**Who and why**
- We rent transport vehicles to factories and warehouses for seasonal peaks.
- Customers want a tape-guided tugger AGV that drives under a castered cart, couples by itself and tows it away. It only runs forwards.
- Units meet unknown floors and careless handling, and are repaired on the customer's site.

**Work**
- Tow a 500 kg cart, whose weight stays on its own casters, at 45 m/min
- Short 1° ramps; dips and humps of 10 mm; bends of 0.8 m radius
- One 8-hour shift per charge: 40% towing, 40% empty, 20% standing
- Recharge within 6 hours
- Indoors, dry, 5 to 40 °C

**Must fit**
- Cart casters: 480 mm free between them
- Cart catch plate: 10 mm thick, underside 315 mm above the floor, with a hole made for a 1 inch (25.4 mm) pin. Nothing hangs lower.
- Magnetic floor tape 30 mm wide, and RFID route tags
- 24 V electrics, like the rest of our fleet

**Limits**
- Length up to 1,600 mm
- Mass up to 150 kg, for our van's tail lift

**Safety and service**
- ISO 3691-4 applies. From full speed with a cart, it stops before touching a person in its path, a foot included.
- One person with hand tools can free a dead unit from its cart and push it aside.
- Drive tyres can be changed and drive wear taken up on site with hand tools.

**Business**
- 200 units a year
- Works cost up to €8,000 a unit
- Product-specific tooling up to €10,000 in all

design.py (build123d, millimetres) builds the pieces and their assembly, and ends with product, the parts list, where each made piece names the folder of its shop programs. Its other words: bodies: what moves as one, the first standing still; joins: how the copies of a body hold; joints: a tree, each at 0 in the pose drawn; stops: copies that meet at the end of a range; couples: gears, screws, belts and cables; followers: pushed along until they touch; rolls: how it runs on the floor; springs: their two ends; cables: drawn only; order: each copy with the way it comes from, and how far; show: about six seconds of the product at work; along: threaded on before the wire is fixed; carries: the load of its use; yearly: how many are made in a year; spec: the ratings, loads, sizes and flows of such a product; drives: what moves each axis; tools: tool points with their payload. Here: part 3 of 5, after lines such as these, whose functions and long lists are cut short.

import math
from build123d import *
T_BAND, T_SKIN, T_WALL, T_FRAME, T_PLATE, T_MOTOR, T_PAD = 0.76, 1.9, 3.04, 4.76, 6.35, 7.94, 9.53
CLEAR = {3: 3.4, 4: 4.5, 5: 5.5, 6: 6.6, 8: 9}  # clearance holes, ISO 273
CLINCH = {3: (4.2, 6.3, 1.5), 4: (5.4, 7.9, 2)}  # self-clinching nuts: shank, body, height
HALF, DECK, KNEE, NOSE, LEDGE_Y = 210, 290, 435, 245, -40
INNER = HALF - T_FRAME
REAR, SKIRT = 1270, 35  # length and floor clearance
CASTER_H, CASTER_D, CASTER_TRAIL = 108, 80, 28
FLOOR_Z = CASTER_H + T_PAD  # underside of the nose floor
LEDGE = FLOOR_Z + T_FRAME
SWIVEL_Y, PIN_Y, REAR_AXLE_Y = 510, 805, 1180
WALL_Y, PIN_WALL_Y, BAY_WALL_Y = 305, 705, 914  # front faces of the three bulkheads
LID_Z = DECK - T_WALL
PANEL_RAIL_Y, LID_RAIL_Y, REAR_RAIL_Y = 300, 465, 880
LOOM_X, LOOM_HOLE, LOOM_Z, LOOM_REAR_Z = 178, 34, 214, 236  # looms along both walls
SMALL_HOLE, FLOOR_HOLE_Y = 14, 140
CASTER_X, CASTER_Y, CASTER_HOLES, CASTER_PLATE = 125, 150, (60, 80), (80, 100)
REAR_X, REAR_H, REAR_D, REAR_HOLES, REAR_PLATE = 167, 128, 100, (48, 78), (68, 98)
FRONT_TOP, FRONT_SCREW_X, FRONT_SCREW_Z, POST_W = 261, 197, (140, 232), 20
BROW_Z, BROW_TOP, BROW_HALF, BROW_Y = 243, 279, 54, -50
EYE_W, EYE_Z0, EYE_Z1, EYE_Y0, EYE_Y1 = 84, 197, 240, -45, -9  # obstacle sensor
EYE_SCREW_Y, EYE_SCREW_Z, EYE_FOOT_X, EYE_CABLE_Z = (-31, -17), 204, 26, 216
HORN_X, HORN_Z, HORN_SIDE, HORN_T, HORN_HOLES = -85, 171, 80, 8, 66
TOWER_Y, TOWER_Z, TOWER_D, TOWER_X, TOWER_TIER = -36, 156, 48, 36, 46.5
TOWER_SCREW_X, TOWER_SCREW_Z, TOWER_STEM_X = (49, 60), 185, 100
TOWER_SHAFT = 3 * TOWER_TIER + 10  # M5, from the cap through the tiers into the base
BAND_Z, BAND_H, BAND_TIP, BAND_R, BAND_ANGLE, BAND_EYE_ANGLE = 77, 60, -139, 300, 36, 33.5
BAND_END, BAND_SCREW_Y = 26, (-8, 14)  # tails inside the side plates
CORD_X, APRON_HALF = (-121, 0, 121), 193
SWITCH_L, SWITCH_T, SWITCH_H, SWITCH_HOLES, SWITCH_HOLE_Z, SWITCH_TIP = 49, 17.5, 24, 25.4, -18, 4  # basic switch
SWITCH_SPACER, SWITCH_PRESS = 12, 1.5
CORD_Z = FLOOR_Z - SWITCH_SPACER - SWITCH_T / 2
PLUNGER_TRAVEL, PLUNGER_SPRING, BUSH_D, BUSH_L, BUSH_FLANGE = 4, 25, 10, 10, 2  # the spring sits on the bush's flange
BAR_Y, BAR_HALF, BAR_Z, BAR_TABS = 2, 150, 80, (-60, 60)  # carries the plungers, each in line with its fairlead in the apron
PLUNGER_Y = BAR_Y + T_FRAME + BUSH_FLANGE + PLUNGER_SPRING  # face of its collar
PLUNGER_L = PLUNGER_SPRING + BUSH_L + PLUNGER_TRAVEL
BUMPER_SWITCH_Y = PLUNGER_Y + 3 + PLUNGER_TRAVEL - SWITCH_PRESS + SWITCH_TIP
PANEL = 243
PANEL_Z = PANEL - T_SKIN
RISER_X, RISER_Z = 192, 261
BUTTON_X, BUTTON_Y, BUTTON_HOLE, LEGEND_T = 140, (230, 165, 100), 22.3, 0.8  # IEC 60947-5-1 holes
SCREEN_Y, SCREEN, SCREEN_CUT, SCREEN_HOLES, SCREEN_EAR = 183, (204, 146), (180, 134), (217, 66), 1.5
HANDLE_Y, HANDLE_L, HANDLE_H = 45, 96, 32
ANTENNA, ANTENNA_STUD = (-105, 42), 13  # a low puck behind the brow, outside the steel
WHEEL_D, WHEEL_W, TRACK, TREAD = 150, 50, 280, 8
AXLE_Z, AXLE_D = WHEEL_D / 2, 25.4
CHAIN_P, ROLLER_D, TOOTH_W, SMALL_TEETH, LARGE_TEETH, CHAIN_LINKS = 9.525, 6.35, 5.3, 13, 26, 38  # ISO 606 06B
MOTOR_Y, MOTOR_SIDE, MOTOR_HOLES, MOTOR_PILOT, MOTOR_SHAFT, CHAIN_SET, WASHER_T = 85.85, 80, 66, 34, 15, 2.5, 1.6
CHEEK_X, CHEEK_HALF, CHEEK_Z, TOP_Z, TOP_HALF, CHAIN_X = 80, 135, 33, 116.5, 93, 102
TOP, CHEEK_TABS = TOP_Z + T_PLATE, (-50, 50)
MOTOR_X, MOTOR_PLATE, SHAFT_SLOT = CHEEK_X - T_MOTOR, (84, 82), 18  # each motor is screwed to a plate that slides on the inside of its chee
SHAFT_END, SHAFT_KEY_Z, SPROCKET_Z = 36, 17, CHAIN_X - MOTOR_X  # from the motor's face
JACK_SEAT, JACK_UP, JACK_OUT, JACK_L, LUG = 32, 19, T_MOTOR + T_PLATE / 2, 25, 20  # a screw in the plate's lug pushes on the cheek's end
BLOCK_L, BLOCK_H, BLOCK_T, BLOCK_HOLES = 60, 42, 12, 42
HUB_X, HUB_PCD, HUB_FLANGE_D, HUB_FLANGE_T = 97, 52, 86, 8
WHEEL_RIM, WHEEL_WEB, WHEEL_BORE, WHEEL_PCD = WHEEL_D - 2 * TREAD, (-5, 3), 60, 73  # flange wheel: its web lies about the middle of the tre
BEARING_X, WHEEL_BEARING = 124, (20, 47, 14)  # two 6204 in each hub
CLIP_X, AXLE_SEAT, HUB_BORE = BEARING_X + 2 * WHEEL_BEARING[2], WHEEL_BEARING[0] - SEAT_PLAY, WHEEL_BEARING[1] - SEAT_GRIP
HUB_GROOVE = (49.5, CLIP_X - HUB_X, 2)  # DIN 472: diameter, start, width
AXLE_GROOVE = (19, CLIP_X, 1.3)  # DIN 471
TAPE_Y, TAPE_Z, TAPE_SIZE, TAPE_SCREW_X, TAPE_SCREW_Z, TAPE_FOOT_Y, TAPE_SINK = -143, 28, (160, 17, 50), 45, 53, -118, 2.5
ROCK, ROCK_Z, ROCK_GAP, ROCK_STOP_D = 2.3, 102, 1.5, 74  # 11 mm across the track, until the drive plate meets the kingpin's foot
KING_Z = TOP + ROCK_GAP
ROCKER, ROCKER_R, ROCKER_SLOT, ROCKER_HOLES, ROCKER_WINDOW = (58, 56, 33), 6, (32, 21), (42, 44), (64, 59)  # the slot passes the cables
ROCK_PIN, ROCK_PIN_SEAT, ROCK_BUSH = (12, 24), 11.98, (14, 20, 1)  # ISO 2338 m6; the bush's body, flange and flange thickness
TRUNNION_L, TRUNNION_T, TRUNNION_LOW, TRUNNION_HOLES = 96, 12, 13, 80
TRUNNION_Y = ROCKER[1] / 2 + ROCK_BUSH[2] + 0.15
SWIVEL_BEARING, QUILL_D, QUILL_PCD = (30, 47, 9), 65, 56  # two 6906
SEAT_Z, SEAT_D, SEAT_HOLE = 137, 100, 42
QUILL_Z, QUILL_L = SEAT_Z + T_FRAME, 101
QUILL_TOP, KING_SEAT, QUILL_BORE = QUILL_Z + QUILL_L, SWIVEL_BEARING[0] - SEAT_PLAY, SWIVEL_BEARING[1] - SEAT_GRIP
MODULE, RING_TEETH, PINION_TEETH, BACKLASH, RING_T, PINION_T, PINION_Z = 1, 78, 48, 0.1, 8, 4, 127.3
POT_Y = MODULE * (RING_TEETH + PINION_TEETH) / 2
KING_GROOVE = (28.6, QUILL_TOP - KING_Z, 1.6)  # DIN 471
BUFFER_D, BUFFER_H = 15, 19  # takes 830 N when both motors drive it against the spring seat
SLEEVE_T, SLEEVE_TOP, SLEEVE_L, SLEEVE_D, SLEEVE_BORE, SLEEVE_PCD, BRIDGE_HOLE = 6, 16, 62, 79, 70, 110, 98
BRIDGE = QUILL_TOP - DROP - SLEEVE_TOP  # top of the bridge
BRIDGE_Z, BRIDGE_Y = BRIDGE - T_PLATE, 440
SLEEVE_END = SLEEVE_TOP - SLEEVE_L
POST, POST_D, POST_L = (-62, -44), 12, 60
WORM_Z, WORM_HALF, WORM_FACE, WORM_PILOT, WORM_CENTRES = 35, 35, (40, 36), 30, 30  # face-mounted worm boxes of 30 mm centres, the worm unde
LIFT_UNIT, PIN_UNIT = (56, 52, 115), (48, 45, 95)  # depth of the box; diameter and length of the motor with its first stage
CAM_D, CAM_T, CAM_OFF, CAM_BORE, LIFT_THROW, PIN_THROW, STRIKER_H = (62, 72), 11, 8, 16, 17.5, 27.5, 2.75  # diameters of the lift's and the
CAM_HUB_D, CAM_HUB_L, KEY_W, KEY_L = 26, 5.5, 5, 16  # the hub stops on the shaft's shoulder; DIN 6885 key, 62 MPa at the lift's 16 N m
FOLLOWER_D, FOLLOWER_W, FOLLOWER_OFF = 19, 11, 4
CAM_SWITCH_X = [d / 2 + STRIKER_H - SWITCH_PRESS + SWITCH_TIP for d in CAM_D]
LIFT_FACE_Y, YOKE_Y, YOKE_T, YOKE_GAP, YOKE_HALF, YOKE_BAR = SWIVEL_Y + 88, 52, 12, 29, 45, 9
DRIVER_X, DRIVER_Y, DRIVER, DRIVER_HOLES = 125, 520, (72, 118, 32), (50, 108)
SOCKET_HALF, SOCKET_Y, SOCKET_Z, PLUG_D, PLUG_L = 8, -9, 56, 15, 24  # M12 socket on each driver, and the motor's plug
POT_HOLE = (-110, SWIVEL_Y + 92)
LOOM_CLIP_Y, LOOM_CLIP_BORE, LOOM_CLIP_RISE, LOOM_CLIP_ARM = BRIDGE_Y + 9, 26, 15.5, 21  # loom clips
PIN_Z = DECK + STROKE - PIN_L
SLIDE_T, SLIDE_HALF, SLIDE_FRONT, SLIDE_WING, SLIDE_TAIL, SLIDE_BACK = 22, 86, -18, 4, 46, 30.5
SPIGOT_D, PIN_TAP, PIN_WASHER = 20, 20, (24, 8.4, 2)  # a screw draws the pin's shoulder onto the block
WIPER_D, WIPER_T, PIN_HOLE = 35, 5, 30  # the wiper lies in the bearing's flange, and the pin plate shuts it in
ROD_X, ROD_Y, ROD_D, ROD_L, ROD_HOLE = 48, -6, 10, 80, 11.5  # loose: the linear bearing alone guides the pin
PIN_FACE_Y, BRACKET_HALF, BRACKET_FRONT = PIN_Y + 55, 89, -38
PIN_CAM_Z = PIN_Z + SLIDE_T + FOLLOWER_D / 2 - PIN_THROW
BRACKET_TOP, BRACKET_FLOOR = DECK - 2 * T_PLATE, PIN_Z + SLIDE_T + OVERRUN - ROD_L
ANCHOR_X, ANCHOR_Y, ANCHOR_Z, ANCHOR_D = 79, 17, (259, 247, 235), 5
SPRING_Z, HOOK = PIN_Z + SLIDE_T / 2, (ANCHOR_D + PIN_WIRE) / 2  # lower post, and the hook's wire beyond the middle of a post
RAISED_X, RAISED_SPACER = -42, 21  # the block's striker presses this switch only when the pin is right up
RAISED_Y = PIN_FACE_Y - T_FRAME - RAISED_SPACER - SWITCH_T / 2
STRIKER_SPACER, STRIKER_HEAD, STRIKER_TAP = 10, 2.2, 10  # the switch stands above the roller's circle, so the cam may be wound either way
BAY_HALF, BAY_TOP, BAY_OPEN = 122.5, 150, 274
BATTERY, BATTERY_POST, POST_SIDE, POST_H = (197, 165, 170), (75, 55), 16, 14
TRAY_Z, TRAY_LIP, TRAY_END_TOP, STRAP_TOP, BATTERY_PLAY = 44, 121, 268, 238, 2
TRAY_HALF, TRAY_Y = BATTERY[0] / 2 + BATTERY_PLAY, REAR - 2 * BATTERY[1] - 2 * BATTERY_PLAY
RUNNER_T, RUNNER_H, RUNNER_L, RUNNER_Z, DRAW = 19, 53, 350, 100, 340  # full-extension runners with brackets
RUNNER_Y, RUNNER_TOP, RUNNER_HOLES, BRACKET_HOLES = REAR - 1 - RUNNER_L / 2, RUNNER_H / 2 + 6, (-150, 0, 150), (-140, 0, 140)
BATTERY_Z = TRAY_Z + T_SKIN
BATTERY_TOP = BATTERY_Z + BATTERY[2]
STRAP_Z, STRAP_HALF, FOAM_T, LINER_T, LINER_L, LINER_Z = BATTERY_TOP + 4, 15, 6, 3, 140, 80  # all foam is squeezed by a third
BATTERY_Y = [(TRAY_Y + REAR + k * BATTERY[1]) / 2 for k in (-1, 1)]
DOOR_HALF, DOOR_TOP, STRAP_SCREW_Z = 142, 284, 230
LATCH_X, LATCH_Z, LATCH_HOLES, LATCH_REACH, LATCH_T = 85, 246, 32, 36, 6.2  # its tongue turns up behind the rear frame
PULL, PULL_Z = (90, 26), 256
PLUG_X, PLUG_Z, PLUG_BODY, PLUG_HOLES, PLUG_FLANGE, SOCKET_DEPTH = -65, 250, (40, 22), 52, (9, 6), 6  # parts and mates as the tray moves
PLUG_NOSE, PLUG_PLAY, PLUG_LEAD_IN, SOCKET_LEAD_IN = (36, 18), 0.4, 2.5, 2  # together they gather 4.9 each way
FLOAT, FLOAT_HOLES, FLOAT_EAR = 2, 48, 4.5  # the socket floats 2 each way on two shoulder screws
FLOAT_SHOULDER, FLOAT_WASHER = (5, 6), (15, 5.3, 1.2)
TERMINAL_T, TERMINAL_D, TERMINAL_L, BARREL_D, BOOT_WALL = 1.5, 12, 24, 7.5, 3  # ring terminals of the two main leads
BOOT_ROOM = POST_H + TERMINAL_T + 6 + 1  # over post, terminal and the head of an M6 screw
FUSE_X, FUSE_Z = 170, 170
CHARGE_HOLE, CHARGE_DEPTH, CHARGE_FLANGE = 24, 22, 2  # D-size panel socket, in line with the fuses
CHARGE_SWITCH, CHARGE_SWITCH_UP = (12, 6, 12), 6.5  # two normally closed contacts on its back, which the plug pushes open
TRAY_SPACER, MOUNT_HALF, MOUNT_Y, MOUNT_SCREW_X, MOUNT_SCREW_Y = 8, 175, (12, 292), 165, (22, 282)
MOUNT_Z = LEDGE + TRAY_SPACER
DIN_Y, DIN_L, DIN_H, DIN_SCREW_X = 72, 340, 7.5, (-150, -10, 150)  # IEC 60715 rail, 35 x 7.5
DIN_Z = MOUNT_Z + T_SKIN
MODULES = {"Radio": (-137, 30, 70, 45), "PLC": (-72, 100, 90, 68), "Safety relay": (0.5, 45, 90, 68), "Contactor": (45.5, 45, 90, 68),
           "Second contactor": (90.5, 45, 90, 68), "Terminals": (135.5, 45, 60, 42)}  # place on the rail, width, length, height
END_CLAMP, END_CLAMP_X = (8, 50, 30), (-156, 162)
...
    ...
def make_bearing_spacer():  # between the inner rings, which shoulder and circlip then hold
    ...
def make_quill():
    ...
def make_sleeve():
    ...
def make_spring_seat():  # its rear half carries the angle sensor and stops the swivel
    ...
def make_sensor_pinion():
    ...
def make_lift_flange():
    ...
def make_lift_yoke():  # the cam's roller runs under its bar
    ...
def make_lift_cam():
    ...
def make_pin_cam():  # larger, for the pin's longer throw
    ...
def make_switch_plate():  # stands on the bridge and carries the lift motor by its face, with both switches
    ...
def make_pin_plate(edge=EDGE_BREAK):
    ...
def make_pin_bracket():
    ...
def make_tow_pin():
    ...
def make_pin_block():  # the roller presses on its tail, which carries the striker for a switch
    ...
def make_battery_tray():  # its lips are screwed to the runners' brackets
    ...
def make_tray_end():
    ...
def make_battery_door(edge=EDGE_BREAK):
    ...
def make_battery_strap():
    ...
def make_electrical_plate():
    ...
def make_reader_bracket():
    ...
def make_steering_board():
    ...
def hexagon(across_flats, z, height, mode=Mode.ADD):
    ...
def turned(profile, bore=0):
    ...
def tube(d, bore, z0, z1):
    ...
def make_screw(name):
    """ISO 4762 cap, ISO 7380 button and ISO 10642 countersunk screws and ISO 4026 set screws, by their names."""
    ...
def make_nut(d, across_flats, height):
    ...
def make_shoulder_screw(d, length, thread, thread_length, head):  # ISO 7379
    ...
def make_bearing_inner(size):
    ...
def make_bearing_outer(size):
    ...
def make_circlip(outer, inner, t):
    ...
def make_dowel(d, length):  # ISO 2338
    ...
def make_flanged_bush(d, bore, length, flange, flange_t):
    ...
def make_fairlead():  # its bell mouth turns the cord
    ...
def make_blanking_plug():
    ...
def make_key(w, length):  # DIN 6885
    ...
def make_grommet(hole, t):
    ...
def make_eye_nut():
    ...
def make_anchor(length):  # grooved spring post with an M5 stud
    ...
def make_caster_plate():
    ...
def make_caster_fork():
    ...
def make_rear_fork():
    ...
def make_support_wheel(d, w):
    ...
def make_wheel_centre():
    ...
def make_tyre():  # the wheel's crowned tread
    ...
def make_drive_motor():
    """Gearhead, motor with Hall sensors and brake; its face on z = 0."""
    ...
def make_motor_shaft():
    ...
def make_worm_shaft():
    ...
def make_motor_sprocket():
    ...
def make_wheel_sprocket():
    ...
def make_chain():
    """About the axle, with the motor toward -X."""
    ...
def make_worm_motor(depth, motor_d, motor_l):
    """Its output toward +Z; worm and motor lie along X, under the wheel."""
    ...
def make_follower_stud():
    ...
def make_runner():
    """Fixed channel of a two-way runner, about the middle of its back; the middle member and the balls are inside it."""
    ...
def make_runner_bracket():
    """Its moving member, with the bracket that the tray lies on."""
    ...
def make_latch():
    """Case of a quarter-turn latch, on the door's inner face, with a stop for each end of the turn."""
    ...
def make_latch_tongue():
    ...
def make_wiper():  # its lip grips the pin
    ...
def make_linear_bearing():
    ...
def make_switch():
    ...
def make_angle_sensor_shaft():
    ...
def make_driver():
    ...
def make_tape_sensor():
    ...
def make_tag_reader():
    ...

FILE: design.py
def make_obstacle_sensor():
    with BuildPart() as part:
        block(-EYE_W / 2, EYE_W / 2, EYE_Y0, EYE_Y1, EYE_Z0, EYE_Z1)
        fillet(part.edges().filter_by(Axis.Z), 2.5)
        block(-EYE_W / 2 + 12, EYE_W / 2 - 12, EYE_Y0, EYE_Y0 + 1, EYE_Z0 + 5, EYE_Z0 + 26, CUT)  # window
        for s in BOTH:
            drill([(s * EYE_W / 2, y, EYE_SCREW_Z) for y in EYE_SCREW_Y], -s * X, 4, 9)
    return part.part


def make_sounder():
    with BuildPart() as part:
        with BuildSketch():
            RectangleRounded(HORN_SIDE, HORN_SIDE, 2)
        extrude(amount=HORN_T)
        with Locations((0, 0, HORN_T)):
            with GridLocations(0, 6, 1, 11):
                Box(HORN_SIDE - 24, 2.5, 2, mode=CUT)
        rods([(0, 0)], -Z, SMALL_HOLE - 0.4, 3)
        drill(grid(HORN_HOLES, HORN_HOLES), Z, 4, 6)
    return part.part


def make_tower_base():
    """Base, foot and elbow of the signal tower, about the middle of its first joint."""
    stem, back = TOWER_STEM_X - TOWER_X, -T_SKIN - TOWER_Y
    with BuildPart() as part:
        revolve(outline([(0, 0), (0, TOWER_D / 2), (26, TOWER_D / 2), (33, 14), (48, 11), (49, 8), (stem + 8, 8, 5), (stem + 8, 0)]), Axis.X)
        rods([(stem, 0, 0)], Y, SMALL_HOLE - 0.4, back + 3)
        drill([(0, 0, 0)], X, 5, 12)
        block(6, 31, back - 8, back, -20, TOWER_SCREW_Z + 5 - TOWER_Z)
        block(8, 25, 10, back - 8, -12, 12)
        drill([(x - TOWER_X, back, z - TOWER_Z) for x, z in TOWER_SCREWS], -Y, CLEAR[3], 8)
    return part.part


def make_tower_lens():
    ribs = [(TOWER_D - 1.2 * (k % 2), 8 + 3 * k) for k in range(13)]
    return turned([(TOWER_D, 0), (TOWER_D, 6), (TOWER_D - 1.6, 6.5), *ribs, (TOWER_D, TOWER_TIER)], 5.1)


def make_tower_cap():
    with BuildPart() as part:
        revolve(solid_section([(5, -TOWER_SHAFT), (5, 0), (TOWER_D, 0), (TOWER_D, 7), (TOWER_D - 8, 11), (9, 11), (9, 12), (5, 13.5)]), Axis.Z)
        hexagon(3, 13.5, -2, CUT)
    return part.part


def make_contact_block(side, depth):
    """Screws onto a 22 mm operator from under the panel."""
    with BuildPart() as part:
        rods([(0, 0)], -Z, 29, 10)
        block(-side / 2, side / 2, -side / 2, side / 2, -depth, -10)
        drill([(0, 0)], -Z, 22, 14)
    return part.part


def make_operator(head):
    """A 22 mm operator with that head; z = 0 is its legend plate."""
    return turned([(22, -14), (22, 3), *head])


def make_isolator_knob():
    with BuildPart() as part:
        add(make_operator([(25, 3), (25, 12), (22, 15)]))
        extrude(outline([(-13, 12), (13, 12), (11, 28, 3), (-11, 28, 3)], Plane.YZ), 4, both=True)
    return part.part


def make_release_key():
    with BuildPart() as part:
        add(make_operator([(25, 3), (25, 9), (14, 10), (14, 11)]))
        block(-1.2, 1.2, -4, 4, 3, 11, CUT)
    return part.part


def make_legend_plate():
    return flat(rectangle(-25, 25, -27, 33, 2), LEGEND_T, [([(0, 0)], BUTTON_HOLE)])


def make_touch_panel():
    with BuildPart() as part:
        with BuildSketch():
            RectangleRounded(*SCREEN, 6)
        extrude(amount=6)
        chamfer(part.edges().group_by(Axis.Z)[-1], 1.5)
        with BuildSketch():
            RectangleRounded(SCREEN_CUT[0] - 1, SCREEN_CUT[1] - 1, 3)
        extrude(amount=-28)
        block(-78, 78, -44, 48, 4, 6, CUT)
        with BuildSketch():  # ears
            with Locations(*grid(SCREEN_HOLES[0] - 10, SCREEN_HOLES[1])):
                SlotCenterToCenter(10, 10)
            circles(grid(*SCREEN_HOLES), CLEAR[3])
        extrude(amount=SCREEN_EAR)
    return part.part


def make_handle():
    with BuildPart() as part:
        with BuildLine(Plane.XZ):
            FilletPolyline((-HANDLE_L / 2, 0), (-HANDLE_L / 2, HANDLE_H - 4), (HANDLE_L / 2, HANDLE_H - 4), (HANDLE_L / 2, 0), radius=18)
        with BuildSketch():
            with Locations((-HANDLE_L / 2, 0)):
                Circle(4)
        sweep()
        drill([(s * HANDLE_L / 2, 0) for s in BOTH], Z, 4, 8)
    return part.part


def make_din_rail():
    with BuildPart() as part:
        extrude(outline(mirrored([(13.5, 0), (13.5, DIN_H - 1), (17.5, DIN_H - 1), (17.5, DIN_H), (12.5, DIN_H), (12.5, 1)]), Plane.YZ), DIN_L / 2, both=True)
        drill([(x, 0) for x in DIN_SCREW_X], Z, CLEAR[4], 1)
    return part.part

def make_module(w, length, h):
    """A housing that clips onto the rail, with a row of terminals on each shoulder."""
    low = min(h - 8, 40)
    with BuildPart() as part:
        side = [(17.55, DIN_H), (17.55, DIN_H - 1.05), (16.95, DIN_H - 1.05), (17.8, 3), (19, 3), (19, DIN_H + 6), (20, DIN_H + 6), (20, 3), (length / 2, 3),
                (length / 2, DIN_H + low), (length / 2 - 18, DIN_H + low), (length / 2 - 18, DIN_H + h, 2)]
        extrude(outline(mirrored(side), Plane.YZ), w / 2, both=True)
        count = max(int(w // 10), 1)
        drill([((k - (count - 1) / 2) * 9, s * (length / 2 - 8), DIN_H + low) for k in range(count) for s in BOTH], -Z, 5, 4)
    return part.part


def make_converter():
    (w, length, h), (ear, t) = CONVERTER, CONVERTER_EAR
    with BuildPart() as part:
        add(flat(rectangle(-w / 2, w / 2, -length / 2 - ear, length / 2 + ear, 3), t, [([(0, s * CONVERTER_HOLES / 2) for s in BOTH], CLEAR[4])]))
        block(-w / 2, w / 2, -length / 2, length / 2, t, h)
    return part.part


def make_battery():
    w, length, h = BATTERY
    with BuildPart() as part:
        block(-w / 2, w / 2, -length / 2, length / 2, 0, h)
        fillet(part.edges(), 3)
        with Locations(*[(s * BATTERY_POST[0], BATTERY_POST[1], h) for s in BOTH]):
            Box(POST_SIDE, POST_SIDE, POST_H, align=LOW)
        drill([(s * BATTERY_POST[0], BATTERY_POST[1], h + POST_H) for s in BOTH], -Z, 6, 12)
    return part.part


def make_link_fuse():
    half = (LINK_POSTS[1][1] - LINK_POSTS[0][1]) / 2
    with BuildPart() as part:
        add(flat(rectangle(-8, 8, -half - 8, half + 8, 3), 2, [([(0, s * half) for s in BOTH], CLEAR[6])]))
        block(-10, 10, -15, 15, -4, 8)
    return part.part


def make_ring_terminal():  # its lead leaves toward -Y
    with BuildPart() as part:
        rods([(0, 0)], Z, TERMINAL_D, TERMINAL_T)
        block(-3, 3, -POST_SIDE / 2 - 4, 0, 0, TERMINAL_T)
        rods([(0, -TERMINAL_L, BARREL_D / 2 - 1)], Y, BARREL_D, TERMINAL_L - POST_SIDE / 2 - 2)
        drill([(0, 0)], Z, 6.4, TERMINAL_T)
    return part.part


def make_terminal_boot():  # grips the post, and covers screw and ring terminal; its snout is open below and toward -Y
    w, snout = POST_SIDE / 2 - 0.2, BARREL_D / 2 + 0.5
    with BuildPart() as part:
        block(-w - BOOT_WALL, w + BOOT_WALL, -w - BOOT_WALL, w + BOOT_WALL, 0, BOOT_ROOM + BOOT_WALL)
        block(-snout - BOOT_WALL, snout + BOOT_WALL, -TERMINAL_L - 2, 0, 0, BOOT_ROOM + BOOT_WALL)
        block(-w, w, -w, w, 0, BOOT_ROOM, CUT)
        block(-snout, snout, -TERMINAL_L - 2, 0, 0, BOOT_ROOM, CUT)
    return part.part


def make_recessed_pull():
    w, h = PULL[0] - 0.4, PULL[1] - 0.4
    with BuildPart() as part:
        with BuildSketch():
            RectangleRounded(w + 10, h + 10, 6)
        extrude(amount=1.5)
        with BuildSketch():
            RectangleRounded(w, h, 4)
        extrude(amount=-14)
        for s in BOTH:
            extrude(outline([(s * (w / 2 - 1), -T_SKIN), (s * (w / 2 + 0.7), -T_SKIN), (s * (w / 2 - 1), -10)], Plane.XZ), 5, both=True)
        with BuildSketch(Plane.XY.offset(1.5)):
            RectangleRounded(w - 3, h - 3, 3)
        extrude(amount=-14, mode=CUT)
    return part.part


def make_fuse_holder():
    with BuildPart() as part:
        block(-24, 24, -30, 30, 0, 30)
        fillet(part.edges().filter_by(Axis.Z), 4)
        holes = [(x - FUSE_X, 0, 30) for x, _ in FUSE_SCREWS]
        drill(holes, -Z, CLEAR[3], 30)
        drill(holes, -Z, 7, 26)
    return part.part


def make_charging_socket():
    with BuildPart() as part:
        with BuildSketch():
            RectangleRounded(26, 31, 3.5)
            circles([(x - FUSE_X, FUSE_Z - z) for x, z in CHARGE_SCREWS], CLEAR[3])
        extrude(amount=CHARGE_FLANGE)
        rods([(0, 0)], -Z, CHARGE_HOLE - 0.4, CHARGE_DEPTH)
        drill([(0, 0, CHARGE_FLANGE)], -Z, 19.5, 2)
        drill([(x, y, 0) for x, y in ring(8, 3, 90)], -Z, 2.5, 12)
        with Locations((0, -CHARGE_SWITCH_UP, -CHARGE_DEPTH - CHARGE_SWITCH[2])):
            Box(*CHARGE_SWITCH, align=LOW)
        rods([(0, -CHARGE_SWITCH_UP)], Z, 3, CHARGE_FLANGE)
    return part.part


def make_loom_clip():
    with BuildPart() as part:
        rods([(0, -6, LOOM_CLIP_RISE)], Y, LOOM_CLIP_BORE + 3, 12)
        block(0, LOOM_CLIP_ARM + 6, -6, 6, 0, 1.5)
        drill([(0, -6, LOOM_CLIP_RISE)], Y, LOOM_CLIP_BORE, 12)
        drill([(LOOM_CLIP_ARM, 0)], Z, CLEAR[4], 1.5)
    return part.part


def connector_half(half, t, back):
    """Flange and body of one half of the drawer connector; it mates toward +Z."""
    w, h = (size / 2 for size in PLUG_BODY)
    extrude(outline(rectangle(-half, half, -h - 3, h + 3, 3)), t, dir=Z)
    extrude(outline(rectangle(-w, w, -h, h, 2)), back, dir=-Z)


def make_battery_socket():  # its ears slide under the washers of the shoulder screws, and the plug's nose centres it
    w, h = (size / 2 + PLUG_PLAY for size in PLUG_NOSE)
    with BuildPart() as part:
        connector_half(PLUG_HOLES / 2, PLUG_FLANGE[0], T_WALL + SOCKET_DEPTH)
        with BuildSketch():
            SlotCenterToCenter(FLOAT_HOLES, FLOAT_WASHER[0] + 1, rotation=90)
            circles([(0, s * FLOAT_HOLES / 2) for s in BOTH], FLOAT_SHOULDER[0] + 2 * FLOAT)
        extrude(amount=FLOAT_EAR)
        block(-w, w, -h, h, -T_WALL - SOCKET_DEPTH + 3, PLUG_FLANGE[0], CUT)
        chamfer(part.faces().sort_by(Axis.Z)[-1].inner_wires()[0].edges(), SOCKET_LEAD_IN)
    return part.part


def make_battery_plug():  # its tapered nose finds the socket
    w, h = (size / 2 for size in PLUG_NOSE)
    with BuildPart() as part:
        connector_half(PLUG_HOLES / 2 + 6, PLUG_FLANGE[1], T_SKIN)
        drill([(s * PLUG_HOLES / 2, 0) for s in BOTH], Z, 3, PLUG_FLANGE[1])
        block(-w, w, -h, h, 0, TRAY_Y - T_SKIN - BAY_WALL_Y + SOCKET_DEPTH - 4)
        chamfer(part.edges().group_by(Axis.Z)[-1], PLUG_LEAD_IN)
    return part.part


# ================================================================ places
def at(x=0, y=0, z=0, way=Z, across=None):
    """A place whose z points along way."""
    return Location(Plane((x, y, z), x_dir=across or (Y if abs(way.X) > 0.99 else X), z_dir=way))


def level(points, z, way=Z):
    return [at(x, y, z, way) for x, y in points]


def upright(points, y, way=-Y):
    return [at(x, y, z, way) for x, z in points]


def on(bases, *places):
    return [base * place for base in bases for place in places]


def rails(y, z, turn=False):
    """A pair of rails, the left one first; y is their first end, and they run rearward unless turned."""
    if turn:
        return [at(-INNER, y, z + T_FRAME, -Z), at(INNER, y, z, Z, -X)]
    return [at(-INNER, y, z), at(INNER, y, z + T_FRAME, -Z, -X)]


SWIVEL, PIN = at(0, SWIVEL_Y), at(0, PIN_Y)
SIDES = [SWIVEL, at(0, SWIVEL_Y, 0, Z, -X)]  # the right drive, and the left one turned round
AXLES = on(SIDES, at(0, 0, AXLE_Z, X))
MOTORS = on(SIDES, at(MOTOR_X, -MOTOR_Y, AXLE_Z, X))
MOTOR_SHAFTS = on(MOTORS, Rot(0, 0, 180))
WORMS = [at(0, LIFT_FACE_Y, BRIDGE + WORM_Z, -Y), at(0, PIN_FACE_Y, PIN_CAM_Z, -Y)]  # lift, pin
CAMS = on(WORMS, Pos(0, 0, CAM_OFF))
FOLLOWERS = [CAMS[0] * Pos(0, -LIFT_THROW, CAM_T), CAMS[1] * Pos(0, PIN_THROW, CAM_T)]
SWITCHES = ([worm * at(s * x, 0, T_FRAME + SWITCH_T / 2, -s * X, s * Y) for worm, x in zip(WORMS, CAM_SWITCH_X) for s in BOTH] + [at(x, BUMPER_SWITCH_Y, CORD_Z, -Y) for x in CORD_X]
            + [at(RAISED_X, RAISED_Y, RAISED_Z, -Z, -X)])
SWITCH_NAMES = ["lift down", "lift up", "pin cam home", "pin down", "left bumper", "middle bumper", "right bumper", "pin raised"]
PRESSED = [SWITCH_PRESS, 0, SWITCH_PRESS, 0, 0, 0, 0, SWITCH_PRESS]
SWITCH_SCREW_PLACES = [at(s * SWITCH_HOLES / 2, 2 - SWITCH_T / 2, SWITCH_HOLE_Z, -Y) for s in BOTH]
CASTERS = [at(s * CASTER_X, CASTER_Y) for s in BOTH]
REARS = [at(s * REAR_X, REAR_AXLE_Y) for s in BOTH]
PLUNGERS = [at(x, PLUNGER_Y, CORD_Z, Y) for x in CORD_X]
BAND_PLACES = [at(x, y, BAND_Z, out, Z.cross(out)) for x, y, out in BAND_EYES]
RUNNERS = [at(s * BAY_HALF, RUNNER_Y, RUNNER_Z, Z, -s * X) for s in BOTH]
LATCH = at(LATCH_X, REAR, LATCH_Z, -Y)
BOOTS = [at(-x, y, BATTERY_TOP, Z, across) for (x, y), across in zip(LINK_POSTS, (X, Y))]
FLOATS = upright(FLOAT_SCREWS, BAY_WALL_Y + T_WALL, Y)
LINERS = [at(s * TRAY_HALF, y, LINER_Z, -s * X) for s in BOTH for y in BATTERY_Y] + [at(0, TRAY_Y, LINER_Z, Y), at(0, REAR, LINER_Z, -Y)]
OPERATORS = level(BUTTONS, PANEL + LEGEND_T)
TOWER = [at(TOWER_X - k * TOWER_TIER, TOWER_Y, TOWER_Z, -X) for k in range(4)]

# each set of screws: its standard and its places; in metal, screws and nuts go in with medium thread locker
SCREWS = {
    "Caster screw": ("ISO4762 M8x12", on(CASTERS, *level(grid(*CASTER_HOLES), CASTER_H - 3, -Z)) + on(REARS, *level(grid(*REAR_HOLES), REAR_H - 3, -Z))),
    "Front screw": ("ISO7380 M5x8", upright(FRONT_SCREWS, -T_SKIN)),
    "Sounder screw": ("ISO7380 M4x6", upright(HORN_SCREWS, 0, Y)),
    "Bracket screw": ("ISO7380 M4x6", upright(EYE_FOOT_SCREWS, -2 * T_SKIN)),
    "Sensor screw": ("ISO7380 M4x10", [at(s * (EYE_W / 2 + T_SKIN), y, EYE_SCREW_Z, s * X) for s in BOTH for y in EYE_SCREW_Y]),
    "Tower screw": ("ISO7380 M3x12", upright(TOWER_SCREWS, -T_SKIN - 8)),
    "Band screw": ("ISO7380 M5x12", [at(s * HALF, y, BAND_Z, s * X) for s in BOTH for y in BAND_SCREW_Y]),
    "Eye screw": ("ISO7380 M4x6", BAND_PLACES),
    "Bumper switch screw": ("ISO4762 M4x35", on(SWITCHES[4:7], *SWITCH_SCREW_PLACES)),
    "Raised switch screw": ("ISO4762 M4x40", on(SWITCHES[7:], *SWITCH_SCREW_PLACES)),
    "Limit switch screw": ("ISO4762 M4x20", on(SWITCHES[:4], *SWITCH_SCREW_PLACES)),
    "Reader foot screw": ("ISO7380 M4x8", level(READER_FOOT_SCREWS, FLOOR_Z - T_WALL, -Z)),
    "Reader screw": ("ISO4762 M4x35", level(READER_SCREWS, SKIRT + READER_SINK, -Z)),
    "Sleeve screw": ("ISO10642 M5x12", on([SWIVEL], *level(SLEEVE_SCREWS, BRIDGE + SLEEVE_T))),
    "Worm foot screw": ("ISO4762 M6x12", level(WORM_FOOT_SCREWS, BRIDGE + T_FRAME)),
    "Worm face screw": ("ISO7380 M5x12", on(WORMS, *level(WORM_SCREWS, T_FRAME))),
    "Striker": ("ISO7380 M5x8", [cam * at(-d / 2, 0, CAM_T / 2, -X) for cam, d in zip(CAMS, CAM_D)]),
    "Block striker": ("ISO7380 M4x16", [at(RAISED_X, RAISED_Y, PIN_Z + SLIDE_T + STRIKER_SPACER)]),
    "Cam set screw": ("ISO4026 M6x20", on(CAMS, at(CAM_BORE / 2 + 2 + 20, 0, CAM_T / 2, X))),
    "Driver screw": ("ISO7380 M4x8", level(DRIVER_SCREWS, BRIDGE + 3)),
    "Kingpin screw": ("ISO4762 M6x40", on([SWIVEL], *level(KING_SCREWS, KING_Z - ROCKER[2], -Z))),
    "Trunnion screw": ("ISO10642 M6x16", on([SWIVEL], *level(TRUNNION_SCREWS, TOP))),
    "Wheel screw": ("ISO4762 M6x16", on(AXLES, *level(WHEEL_SCREWS, TRACK / 2 + WHEEL_WEB[1]))),
    "Buffer screw": ("ISO4762 M6x25", [at(0, SWIVEL_Y - POT_Y, TOP + BUFFER_H)]),
    "Block screw": ("ISO4762 M6x16", on(AXLES, *level([(s * BLOCK_HOLES / 2, 0) for s in BOTH], CHEEK_X + T_PLATE))),
    "Axle set screw": ("ISO4026 M6x8", on(SIDES, at(CHEEK_X - BLOCK_T / 2, 0, AXLE_Z - AXLE_D / 2 - 8, -Z))),
    "Motor screw": ("ISO10642 M5x20", on(MOTORS, *level(MOTOR_SCREWS, T_MOTOR))),
    "Clamp screw": ("ISO4762 M6x14", on(MOTORS, *level(CLAMP_SCREWS, T_MOTOR + T_PLATE + WASHER_T))),
    "Jack screw": ("ISO4762 M5x25", on(MOTORS, at(-JACK_SEAT - JACK_L, JACK_UP, JACK_OUT, -X))),
    "Sprocket set screw": ("ISO4026 M5x5", on(MOTOR_SHAFTS, at(MOTOR_SHAFT / 2 + 2 + 5, 0, SPROCKET_Z - 10, X))),
    "Sprocket screw": ("ISO4762 M5x12", on(AXLES, *level(HUB_SCREWS, CHAIN_X - TOOTH_W / 2, -Z))),
    "Guard screw": ("ISO7380 M4x8", on(SIDES, *level(GUARD_SCREWS, TOP + T_SKIN))),
    "Tape foot screw": ("ISO7380 M4x8", on([SWIVEL], *level(TAPE_FOOT_SCREWS, TOP + T_WALL))),
    "Tape sensor screw": ("ISO4762 M4x20", upright([(s * TAPE_SCREW_X, TAPE_SCREW_Z) for s in BOTH], SWIVEL_Y + TAPE_Y - TAPE_SIZE[1] + TAPE_SINK)),
    "Seat screw": ("ISO7380 M5x12", on([SWIVEL], *level(QUILL_SCREWS, SEAT_Z, -Z))),
    "Flange screw": ("ISO7380 M5x16", on([SWIVEL], *level(QUILL_SCREWS, QUILL_TOP + T_PLATE))),
    "Yoke screw": ("ISO7380 M5x16", on([SWIVEL], *level(YOKE_SCREWS, QUILL_TOP, -Z))),
    "Pin screw": ("ISO4762 M8x20", [at(0, PIN_Y, PIN_Z - PIN_WASHER[2], -Z)]),
    "Guide screw": ("ISO10642 M4x20", on([PIN], *level(GUIDE_SCREWS, DECK))),
    "Hatch screw": ("ISO10642 M6x16", on([PIN], *level(HATCH_SCREWS, DECK))),
    "Rail screw": ("ISO7380 M4x6", level([(x, DIN_Y) for x in DIN_SCREW_X], DIN_Z + 1)),
    "Board screw": ("ISO7380 M3x6", level(BOARD_SCREWS, BOARD_Z + BOARD_T)),
    "Converter screw": ("ISO7380 M4x6", level(CONVERTER_SCREWS, DIN_Z + CONVERTER_EAR[1])),
    "Mount screw": ("ISO7380 M4x16", level(MOUNT_SCREWS, DIN_Z)),
    "Screen screw": ("ISO7380 M3x6", level(SCREEN_SCREWS, PANEL + SCREEN_EAR)),
    "Badge screw": ("ISO7380 M3x6", level(BADGE_SCREWS, PANEL)),
    "Handle screw": ("ISO7380 M4x8", level(HANDLE_SCREWS, PANEL_Z, -Z)),
    "Panel screw": ("ISO7380 M4x8", level(PANEL_SCREWS, PANEL)),
    "Riser screw": ("ISO7380 M4x8", upright([(s * RISER_X, RISER_Z) for s in BOTH], KNEE)),
    "Lid screw": ("ISO10642 M4x8", level(FRONT_LID_SCREWS + REAR_LID_SCREWS, DECK)),
    "Plug screw": ("ISO7380 M3x6", upright(PLUG_SCREWS, TRAY_Y, Y)),
    "Terminal screw": ("ISO4762 M6x12", on(BOOTS, Pos(0, 0, POST_H + TERMINAL_T))),
    "Link screw": ("ISO4762 M6x12", level(LINK_POSTS, BATTERY_TOP + POST_H + 2)),
    "Fuse screw": ("ISO4762 M3x8", upright(FUSE_SCREWS, BAY_WALL_Y + T_WALL + 4, Y)),
    "Socket screw": ("ISO7380 M3x8", upright(CHARGE_SCREWS, REAR + CHARGE_FLANGE, Y)),
    "Clip screw": ("ISO7380 M4x8", level(CLIP_SCREWS, BRIDGE + 1.5)),
    "Strap screw": ("ISO7380 M4x6", [at(0, TRAY_Y - T_SKIN, STRAP_SCREW_Z, -Y), at(0, REAR + T_SKIN, STRAP_SCREW_Z, Y)]),
    "Runner screw": ("ISO7380 M5x6", on(RUNNERS, *[at(2, y, 0, X) for y in RUNNER_HOLES])),
    "Tray screw": ("ISO7380 M4x6", level(TRAY_SCREWS, RUNNER_Z + RUNNER_TOP + T_SKIN)),
    "Latch screw": ("ISO7380 M4x6", upright(LATCH_SCREWS, REAR + T_SKIN, Y)),
    "Arch screw": ("ISO7380 M4x6", [at(s * (HALF + T_SKIN), y, z, s * X) for s in BOTH for y, z in ARCH_SCREWS]),
}


def copies(piece, places):
    return [place * piece for place in places]


def screws(name):
    standard, places = SCREWS[name]
    return copies(make_screw(standard), places)


if __name__ == "__main__":
    assembly = Compound(children=[
        at() * make_nose_floor(),  # Nose floor-1
        *copies(make_side_plate(), [at(-HALF, 0, 0, X), at(INNER, 0, 0, X)]),  # Side plate
        at(0, BAR_Y + T_FRAME, 0, -Y) * make_plunger_bar(),  # Plunger bar-1
        *copies(make_arch_cover(), [at(-HALF - T_SKIN, 0, 0, X), at(HALF, 0, 0, X)]),  # Arch cover
        *copies(make_blanking_plug(), [at(s * HALF, y, z, s * X) for s in BOTH for y, z in HAND_HOLES]),  # Blanking plug
        *copies(make_caster_pad(), [at(s * CASTER_X, CASTER_Y, CASTER_H, Z, s * X) for s in BOTH]),  # Caster pad
        at(0, 0, BRIDGE_Z) * make_bridge(),  # Bridge-1
        at(0, PIN_WALL_Y + T_WALL, 0, -Y) * make_pin_bulkhead(),  # Pin bulkhead-1
        at(0, BAY_WALL_Y + T_WALL, 0, -Y) * make_bay_bulkhead(),  # Bay bulkhead-1
        at(0, BAY_WALL_Y + T_WALL) * make_battery_bay(),  # Battery bay-1
        *copies(make_wheel_shelf(), [at(s * REAR_X, REAR_AXLE_Y, REAR_H, Z, s * X) for s in BOTH]),  # Wheel shelf
        at(0, REAR, 0, -Y) * make_rear_frame(),  # Rear frame-1
        *copies(make_front_post(), [at(-INNER, T_PLATE, 0, -Y), at(INNER, 0, 0, Y, -X)]),  # Front post
        *copies(make_short_rail(), rails(PANEL_RAIL_Y, PANEL_Z - T_FRAME, True) + rails(LID_RAIL_Y, LID_Z - T_FRAME)),  # Short rail
        *copies(make_long_rail(), rails(REAR_RAIL_Y, LID_Z - T_FRAME)),  # Long rail
        *copies(make_hatch_ledge(), [at(s * INNER, PIN_Y, DECK - T_PLATE - T_PAD, Z, -s * X) for s in BOTH]),  # Hatch ledge
        at(0, 0, 0, -Y) * make_front_plate(),  # Front plate-1
        at(0, 0, BROW_Z) * make_brow(),  # Brow-1
        *copies(make_brow_plate(), [at(0, 0, BROW_Z), at(0, 0, FRONT_TOP - T_SKIN)]),  # Brow plate
        at() * make_sensor_bracket(),  # Sensor bracket-1
        at() * make_obstacle_sensor(),  # Obstacle sensor-1
        at(HORN_X, -T_SKIN, HORN_Z, -Y) * make_sounder(),  # Sounder-1
        at(TOWER_X, TOWER_Y, TOWER_Z) * make_tower_base(),  # Tower base-1
        TOWER[0] * make_tower_lens(),  # Green lamp-1
        TOWER[1] * make_tower_lens(),  # Red lamp-1
        TOWER[2] * make_tower_lens(),  # Amber lamp-1
        TOWER[3] * make_tower_cap(),  # Tower cap-1
        at(0, 0, BAND_Z) * make_bumper_band(),  # Bumper band-1
        *copies(make_band_clamp(), [at(T_BAND - INNER, 0, BAND_Z, X), at(INNER - T_BAND - T_PLATE, 0, BAND_Z, X)]),  # Band clamp
        *copies(make_eye_nut(), on(PLUNGERS, at(0, 0, -PLUNGER_L, -Z)) + on(BAND_PLACES, at(0, 0, -T_BAND - 0.03, -Z))),  # Eye nut
        *copies(tube(6, 1.2, 10, 20), [Location(Plane(start, z_dir=turn - start)) for start, turn, _ in CORDS]),  # Cord grip
        *copies(make_plunger(), PLUNGERS),  # Plunger
        *copies(make_bumper_spring(), on(PLUNGERS, Pos(0, 0, -PLUNGER_SPRING))),  # Bumper spring
        *copies(make_flanged_bush(BUSH_D, 6, BUSH_L, 14, BUSH_FLANGE), [at(x, BAR_Y + T_FRAME, CORD_Z, Y) for x in CORD_X]),  # Plunger bush
        *copies(make_fairlead(), [at(x, LEDGE_Y, CORD_Z, -Y) for x in CORD_X]),  # Fairlead
        *copies(make_switch(), SWITCHES),  # Switch
        *copies(turned([(6, -7), (6, SWITCH_TIP - 0.5), (5, SWITCH_TIP)]), [p * Pos(0, 0, -k) for p, k in zip(SWITCHES, PRESSED)]),  # Switch button
        *copies(tube(8, 4.3, 0, SWITCH_SPACER), level(BUMPER_SWITCH_SCREWS, FLOOR_Z - SWITCH_SPACER)),  # Switch spacer
        *copies(tube(8, 4.3, 0, RAISED_SPACER), upright(RAISED_SCREWS, PIN_FACE_Y - T_FRAME)),  # Raised switch spacer
        at(0, 0, PANEL_Z) * make_control_panel(),  # Control panel-1
        at(0, SCREEN_Y, PANEL) * make_touch_panel(),  # Touch panel-1
        at(0, SCREEN_Y, PANEL + 4) * flat(rectangle(-78, 78, -44, 48), 1.2),  # Touch glass-1
        at(0, HANDLE_Y, PANEL) * make_handle(),  # Handle-1
        *copies(make_legend_plate(), level(BUTTONS, PANEL)),  # Legend plate
        *copies(turned([(30, 0), (30, 7), (28.5, 9), (25.2, 9), (25.2, 3)], 22), OPERATORS),  # Bezel
        OPERATORS[0] * make_operator([(25, 3), (25, 10), (29, 10), (29, 23), (40, 25), (40, 29), (34, 32), (20, 33)]),  # Stop mushroom-1
        *copies(make_operator([(25, 3), (25, 12), (22, 13)]), [OPERATORS[1], OPERATORS[4]]),  # Red button
        OPERATORS[2] * make_operator([(25, 3), (25, 12), (22, 13)]),  # Green button-1
        OPERATORS[3] * make_isolator_knob(),  # Isolator knob-1

        OPERATORS[5] * make_operator([(25, 3), (25, 10), (22, 11)]),  # Reset button-1
        OPERATORS[6] * make_release_key(),  # Release key-1
        *copies(make_contact_block(30, 42), level(BUTTONS[:3] + BUTTONS[4:], PANEL_Z)),  # Contact block
        at(*BUTTONS[3], PANEL_Z) * make_contact_block(46, 54),  # Isolator-1
        at(0, 0, LID_Z) * make_front_lid(),  # Front lid-1
        at(0, 0, LID_Z) * make_rear_lid(),  # Rear lid-1
        *copies(make_caster_plate(), CASTERS),  # Caster plate
        *copies(make_caster_fork(), CASTERS),  # Caster fork
        *copies(make_support_wheel(CASTER_D, 30), on(CASTERS, at(0, CASTER_TRAIL, CASTER_D / 2, X))),  # Caster wheel
        *copies(make_rear_fork(), REARS),  # Rear fork
        *copies(make_support_wheel(REAR_D, 32), on(REARS, at(0, 0, REAR_D / 2, X))),  # Rear wheel
        at(0, SWIVEL_Y, TOP_Z) * make_drive_plate(),  # Drive plate-1
        *copies(make_cheek(), on(AXLES, Pos(0, 0, CHEEK_X))),  # Cheek
        at(0, SWIVEL_Y, KING_Z, -Z) * make_rocker_block(),  # Rocker block-1
        *copies(make_dowel(*ROCK_PIN), on(SIDES, at(0, ROCKER_SLOT[0] / 2, ROCK_Z, Y))),  # Rocker pin
        *copies(make_trunnion_block(), on(SIDES, at(0, TRUNNION_Y + TRUNNION_T, ROCK_Z, -Y))),  # Trunnion block
        *copies(make_flanged_bush(ROCK_BUSH[0], ROCK_PIN[0] + 0.05, TRUNNION_T, *ROCK_BUSH[1:]), on(SIDES, at(0, TRUNNION_Y, ROCK_Z, -Y))),  # Trunnion bush
        *copies(make_axle_block(), on(AXLES, Pos(0, 0, CHEEK_X - BLOCK_T))),  # Axle block
        AXLES[0] * make_axle(),  # Axle-1
        *copies(make_wheel_hub(), on(AXLES, Pos(0, 0, HUB_X))),  # Wheel hub
        *copies(make_wheel_centre(), on(AXLES, Pos(0, 0, TRACK / 2))),  # Wheel centre
        *copies(make_tyre(), on(AXLES, Pos(0, 0, TRACK / 2))),  # Tyre
        *copies(make_bearing_inner(WHEEL_BEARING), on(AXLES, Pos(0, 0, BEARING_X), Pos(0, 0, BEARING_X + WHEEL_BEARING[2]))),  # Wheel bearing inner
        *copies(make_bearing_outer(WHEEL_BEARING), on(AXLES, Pos(0, 0, BEARING_X), Pos(0, 0, BEARING_X + WHEEL_BEARING[2]))),  # Wheel bearing outer
        *copies(make_circlip(HUB_GROOVE[0], 42, 1.75), on(AXLES, Pos(0, 0, CLIP_X))),  # Hub circlip
        *copies(make_circlip(23.2, AXLE_GROOVE[0], 1.2), on(AXLES, Pos(0, 0, CLIP_X))),  # Axle circlip
        *copies(make_wheel_sprocket(), on(AXLES, Pos(0, 0, CHAIN_X))),  # Wheel sprocket
        *copies(make_chain(), on(AXLES, Pos(0, 0, CHAIN_X))),  # Chain
        *copies(make_motor_plate(), MOTORS),  # Motor plate
        *copies(make_jack_lug(), on(MOTORS, at(-MOTOR_PLATE[0] / 2 - T_PLATE, JACK_UP, 0, X))),  # Jack lug
        *copies(make_nut(5, 8, 4.7), on(MOTORS, at(-MOTOR_PLATE[0] / 2 - T_PLATE, JACK_UP, JACK_OUT, -X))),  # Jack nut
        *copies(make_drive_motor(), MOTORS),  # Drive motor
        *copies(make_motor_shaft(), MOTOR_SHAFTS),  # Motor shaft
        *copies(make_key(KEY_W, KEY_L), on(MOTOR_SHAFTS, Pos(MOTOR_SHAFT / 2 - 3, 0, SHAFT_KEY_Z))),  # Motor key
        *copies(make_motor_sprocket(), on(MOTOR_SHAFTS, Pos(0, 0, SPROCKET_Z))),  # Motor sprocket
        *copies(make_chain_guard(), on(SIDES, Pos(0, 0, TOP))),  # Chain guard
        at(0, SWIVEL_Y, TOP) * make_tape_bracket(),  # Tape bracket-1
        at(0, SWIVEL_Y + TAPE_Y, TAPE_Z) * make_tape_sensor(),  # Tape sensor-1
        at(0, SWIVEL_Y - POT_Y, TOP) * tube(BUFFER_D, 6.4, 0, BUFFER_H),  # Swivel buffer-1
        at(0, SWIVEL_Y, KING_Z) * make_kingpin(),  # Kingpin-1
        *copies(make_bearing_inner(SWIVEL_BEARING), [at(0, SWIVEL_Y, z) for z in (QUILL_Z, QUILL_TOP - SWIVEL_BEARING[2])]),  # Swivel bearing inner
        *copies(make_bearing_outer(SWIVEL_BEARING), [at(0, SWIVEL_Y, z) for z in (QUILL_Z, QUILL_TOP - SWIVEL_BEARING[2])]),  # Swivel bearing outer
        at(0, SWIVEL_Y, QUILL_Z + SWIVEL_BEARING[2]) * make_bearing_spacer(),  # Bearing spacer-1
        at(0, SWIVEL_Y, QUILL_TOP) * make_circlip(35, KING_GROOVE[0], 1.5),  # Kingpin circlip-1
        at(0, SWIVEL_Y, QUILL_Z) * make_quill(),  # Quill-1
        at(0, SWIVEL_Y, SEAT_Z) * make_spring_seat(),  # Spring seat-1
        at(0, SWIVEL_Y + POT_Y, QUILL_Z) * turned([(10, -T_FRAME - 5), (10, 0), (22, 0), (22, 18)], 6.05),  # Angle sensor-1
        at(0, SWIVEL_Y + POT_Y, PINION_Z) * make_angle_sensor_shaft(),  # Angle sensor shaft-1
        at(0, SWIVEL_Y + POT_Y, SEAT_Z - 5) * make_nut(10, 16, 5),  # Angle sensor nut-1
        at(0, SWIVEL_Y + POT_Y, PINION_Z) * make_sensor_pinion(),  # Sensor pinion-1
        at(0, SWIVEL_Y, QUILL_Z) * make_drive_spring(),  # Drive spring-1
        at(0, SWIVEL_Y, BRIDGE) * make_sleeve(),  # Sleeve-1
        at(0, SWIVEL_Y, BRIDGE + SLEEVE_END + 1) * tube(SLEEVE_BORE, QUILL_D + 0.02, 0, SLEEVE_L - 2),  # Sleeve bush-1
        at(0, SWIVEL_Y, QUILL_TOP) * make_lift_flange(),  # Lift flange-1
        at(0, SWIVEL_Y + YOKE_Y + YOKE_T, QUILL_TOP + T_PLATE, -Y) * make_lift_yoke(),  # Lift yoke-1
        at(POST[0], SWIVEL_Y + POST[1], BRIDGE) * make_shoulder_screw(POST_D, POST_L, 10, 16, 9),  # Guide post-1
        at(POST[0], SWIVEL_Y + POST[1], BRIDGE_Z, -Z) * make_nut(10, 16, 8.4),  # Post nut-1
        WORMS[0] * make_worm_motor(*LIFT_UNIT),  # Lift motor-1
        WORMS[1] * make_worm_motor(*PIN_UNIT),  # Pin motor-1
        WORMS[0] * make_worm_shaft(),  # Lift motor shaft-1
        WORMS[1] * make_worm_shaft(),  # Pin motor shaft-1
        *copies(make_key(KEY_W, KEY_L), on(CAMS, Pos(CAM_BORE / 2 - 3, 0, CAM_T - KEY_L))),  # Cam key
        CAMS[0] * make_lift_cam(),  # Lift cam-1
        CAMS[1] * make_pin_cam(),  # Pin cam-1
        *copies(make_follower_stud(), FOLLOWERS),  # Follower stud
        *copies(tube(FOLLOWER_D, 10.05, FOLLOWER_OFF, FOLLOWER_OFF + FOLLOWER_W), FOLLOWERS),  # Follower roller
        at(0, 0, BRIDGE) * make_switch_plate(),  # Switch plate-1
        *copies(make_driver(), [at(s * DRIVER_X, DRIVER_Y, BRIDGE) for s in BOTH]),  # Motor driver
        *copies(turned([(12, -SOCKET_HALF), (12, 0), (PLUG_D, 0), (PLUG_D, PLUG_L - 6), (10, PLUG_L)]),
                [at(s * (DRIVER_X - SOCKET_HALF), DRIVER_Y + SOCKET_Y, BRIDGE + SOCKET_Z, -s * X) for s in BOTH]),  # Motor plug
        at(0, PIN_Y, DECK - T_PLATE) * make_pin_plate(),  # Pin plate-1
        PIN * make_pin_bracket(),  # Pin bracket-1
        at(0, PIN_Y, DECK - T_PLATE) * make_linear_bearing(),  # Linear bearing-1
        at(0, PIN_Y, DECK - T_PLATE - WIPER_T) * make_wiper(),  # Wiper-1
        at(0, PIN_Y, PIN_Z) * make_tow_pin(),  # Tow pin-1
        at(0, PIN_Y, PIN_Z) * make_pin_block(),  # Pin block-1
        at(RAISED_X, RAISED_Y, PIN_Z + SLIDE_T) * tube(8, 4.3, 0, STRIKER_SPACER),  # Striker spacer-1
        at(0, PIN_Y, PIN_Z, -Z) * tube(*PIN_WASHER[:2], 0, PIN_WASHER[2]),  # Pin washer-1
        *copies(make_shoulder_screw(ROD_D, ROD_L, 8, 13, 7), [at(s * ROD_X, PIN_Y + ROD_Y, BRACKET_FLOOR) for s in BOTH]),  # Block guide
        *copies(make_nut(8, 13, 6.8), [at(s * ROD_X, PIN_Y + ROD_Y, BRACKET_FLOOR - T_FRAME, -Z) for s in BOTH]),  # Guide nut
        *copies(make_anchor(ANCHOR_Y - SLIDE_WING), [at(s * ANCHOR_X, PIN_Y + SLIDE_WING, SPRING_Z, Y) for s in BOTH]),  # Lower anchor
        *copies(make_anchor(PIN_FACE_Y - T_FRAME - PIN_Y - ANCHOR_Y), [at(s * ANCHOR_X, PIN_FACE_Y - T_FRAME, ANCHOR_Z[0], -Y) for s in BOTH]),  # Upper anchor
        *copies(make_pin_spring(), [at(s * ANCHOR_X, PIN_Y + ANCHOR_Y, SPRING_Z - HOOK) for s in BOTH]),  # Pin spring
        *copies(make_runner(), RUNNERS),  # Runner
        *copies(make_runner_bracket(), RUNNERS),  # Runner bracket
        at(0, TRAY_Y, TRAY_Z) * make_battery_tray(),  # Battery tray-1
        at(0, TRAY_Y, 0, -Y) * make_tray_end(),  # Tray end-1
        at(0, REAR + T_SKIN, 0, -Y) * make_battery_door(),  # Battery door-1
        at(0, REAR + T_SKIN, PULL_Z, Y) * make_recessed_pull(),  # Door pull-1
        LATCH * make_latch(),  # Latch-1
        LATCH * make_latch_tongue(),  # Latch tongue-1
        at(0, TRAY_Y, STRAP_Z) * make_battery_strap(),  # Battery strap-1
        at(0, TRAY_Y, STRAP_Z - FOAM_T) * flat(rectangle(-STRAP_HALF, STRAP_HALF, 10, REAR - TRAY_Y - 10), FOAM_T),  # Battery pad-1
        *copies(flat(rectangle(-LINER_L / 2, LINER_L / 2, -STRAP_HALF, STRAP_HALF), LINER_T), LINERS),  # Battery liner
        *copies(make_battery(), [at(0, y, BATTERY_Z, Z, s * X) for y, s in zip(BATTERY_Y, (1, -1))]),  # Battery
        at(BATTERY_POST[0], (TRAY_Y + REAR) / 2, BATTERY_TOP + POST_H) * make_link_fuse(),  # Link fuse-1
        *copies(make_ring_terminal(), on(BOOTS, Pos(0, 0, POST_H))),  # Ring terminal
        *copies(make_terminal_boot(), BOOTS),  # Terminal boot
        at(PLUG_X, BAY_WALL_Y + T_WALL, PLUG_Z, Y) * make_battery_socket(),  # Battery socket-1
        *copies(tube(*FLOAT_WASHER[:2], FLOAT_SHOULDER[1] - FLOAT_WASHER[2], FLOAT_SHOULDER[1]), FLOATS),  # Battery socket washer
        *copies(make_shoulder_screw(*FLOAT_SHOULDER, 4, 6, 4.5), FLOATS),  # Battery socket screw
        at(PLUG_X, TRAY_Y - T_SKIN, PLUG_Z, -Y) * make_battery_plug(),  # Battery plug-1
        at(FUSE_X, BAY_WALL_Y + T_WALL, FUSE_Z, Y) * make_fuse_holder(),  # Fuse holder-1
        at(FUSE_X, REAR, FUSE_Z, Y) * make_charging_socket(),  # Charging socket-1
        *copies(make_loom_clip(), [at(s * LOOM_X, LOOM_CLIP_Y, BRIDGE, Z, -s * X) for s in BOTH]),  # Loom clip
        at(0, 0, MOUNT_Z) * make_electrical_plate(),  # Electrical plate-1
        *copies(tube(8, 4.3, 0, TRAY_SPACER), level(MOUNT_SCREWS, LEDGE)),  # Mount spacer
        *copies(tube(CLINCH[3][0], 3, 0, STANDOFF), level(BOARD_SCREWS, MOUNT_Z)),  # Standoff
        at(0, BOARD_Y, BOARD_Z) * make_steering_board(),  # Steering board-1
        at(0, DIN_Y, DIN_Z) * make_din_rail(),  # DIN rail-1
        at(MODULES["Radio"][0], DIN_Y, DIN_Z) * make_module(*MODULES["Radio"][1:]),  # Radio-1
        at(MODULES["PLC"][0], DIN_Y, DIN_Z) * make_module(*MODULES["PLC"][1:]),  # PLC-1
        at(MODULES["Safety relay"][0], DIN_Y, DIN_Z) * make_module(*MODULES["Safety relay"][1:]),  # Safety relay-1
        *copies(make_module(*MODULES["Contactor"][1:]), [at(MODULES[name][0], DIN_Y, DIN_Z) for name in ("Contactor", "Second contactor")]),  # Contactor
        at(*CONVERTER_AT, DIN_Z) * make_converter(),  # Converter-1
        at(MODULES["Terminals"][0], DIN_Y, DIN_Z) * make_module(*MODULES["Terminals"][1:]),  # Terminals-1
        *copies(make_module(*END_CLAMP), [at(x, DIN_Y, DIN_Z) for x in END_CLAMP_X]),  # End clamp
        at(*ANTENNA, PANEL) * turned([(12, -ANTENNA_STUD), (12, 0), (44, 0), (44, 8), (40, 12), (30, 14)]),  # Antenna-1
        at(*ANTENNA, PANEL_Z, -Z) * make_nut(12, 18, 6),  # Antenna nut-1
        at() * make_reader_bracket(),  # Reader bracket-1
        at(0, READER_Y, SKIRT) * make_tag_reader(),  # Tag reader-1
        *copies(make_grommet(LOOM_HOLE, T_FRAME), [at(s * LOOM_X, WALL_Y, LOOM_Z, Y) for s in BOTH] + [at(0, FLOOR_HOLE_Y, FLOOR_Z)]),  # Floor grommet
        *copies(make_grommet(LOOM_HOLE, T_WALL), [at(s * LOOM_X, y, LOOM_REAR_Z, Y) for s, y in ((-1, PIN_WALL_Y), (1, PIN_WALL_Y), (1, BAY_WALL_Y))]),  # Wall grommet
        at(*POT_HOLE, BRIDGE_Z) * make_grommet(SMALL_HOLE, T_PLATE),  # Bridge grommet-1
        at(0, 0, EYE_CABLE_Z, -Y) * make_grommet(SMALL_HOLE, T_SKIN),  # Front grommet-1
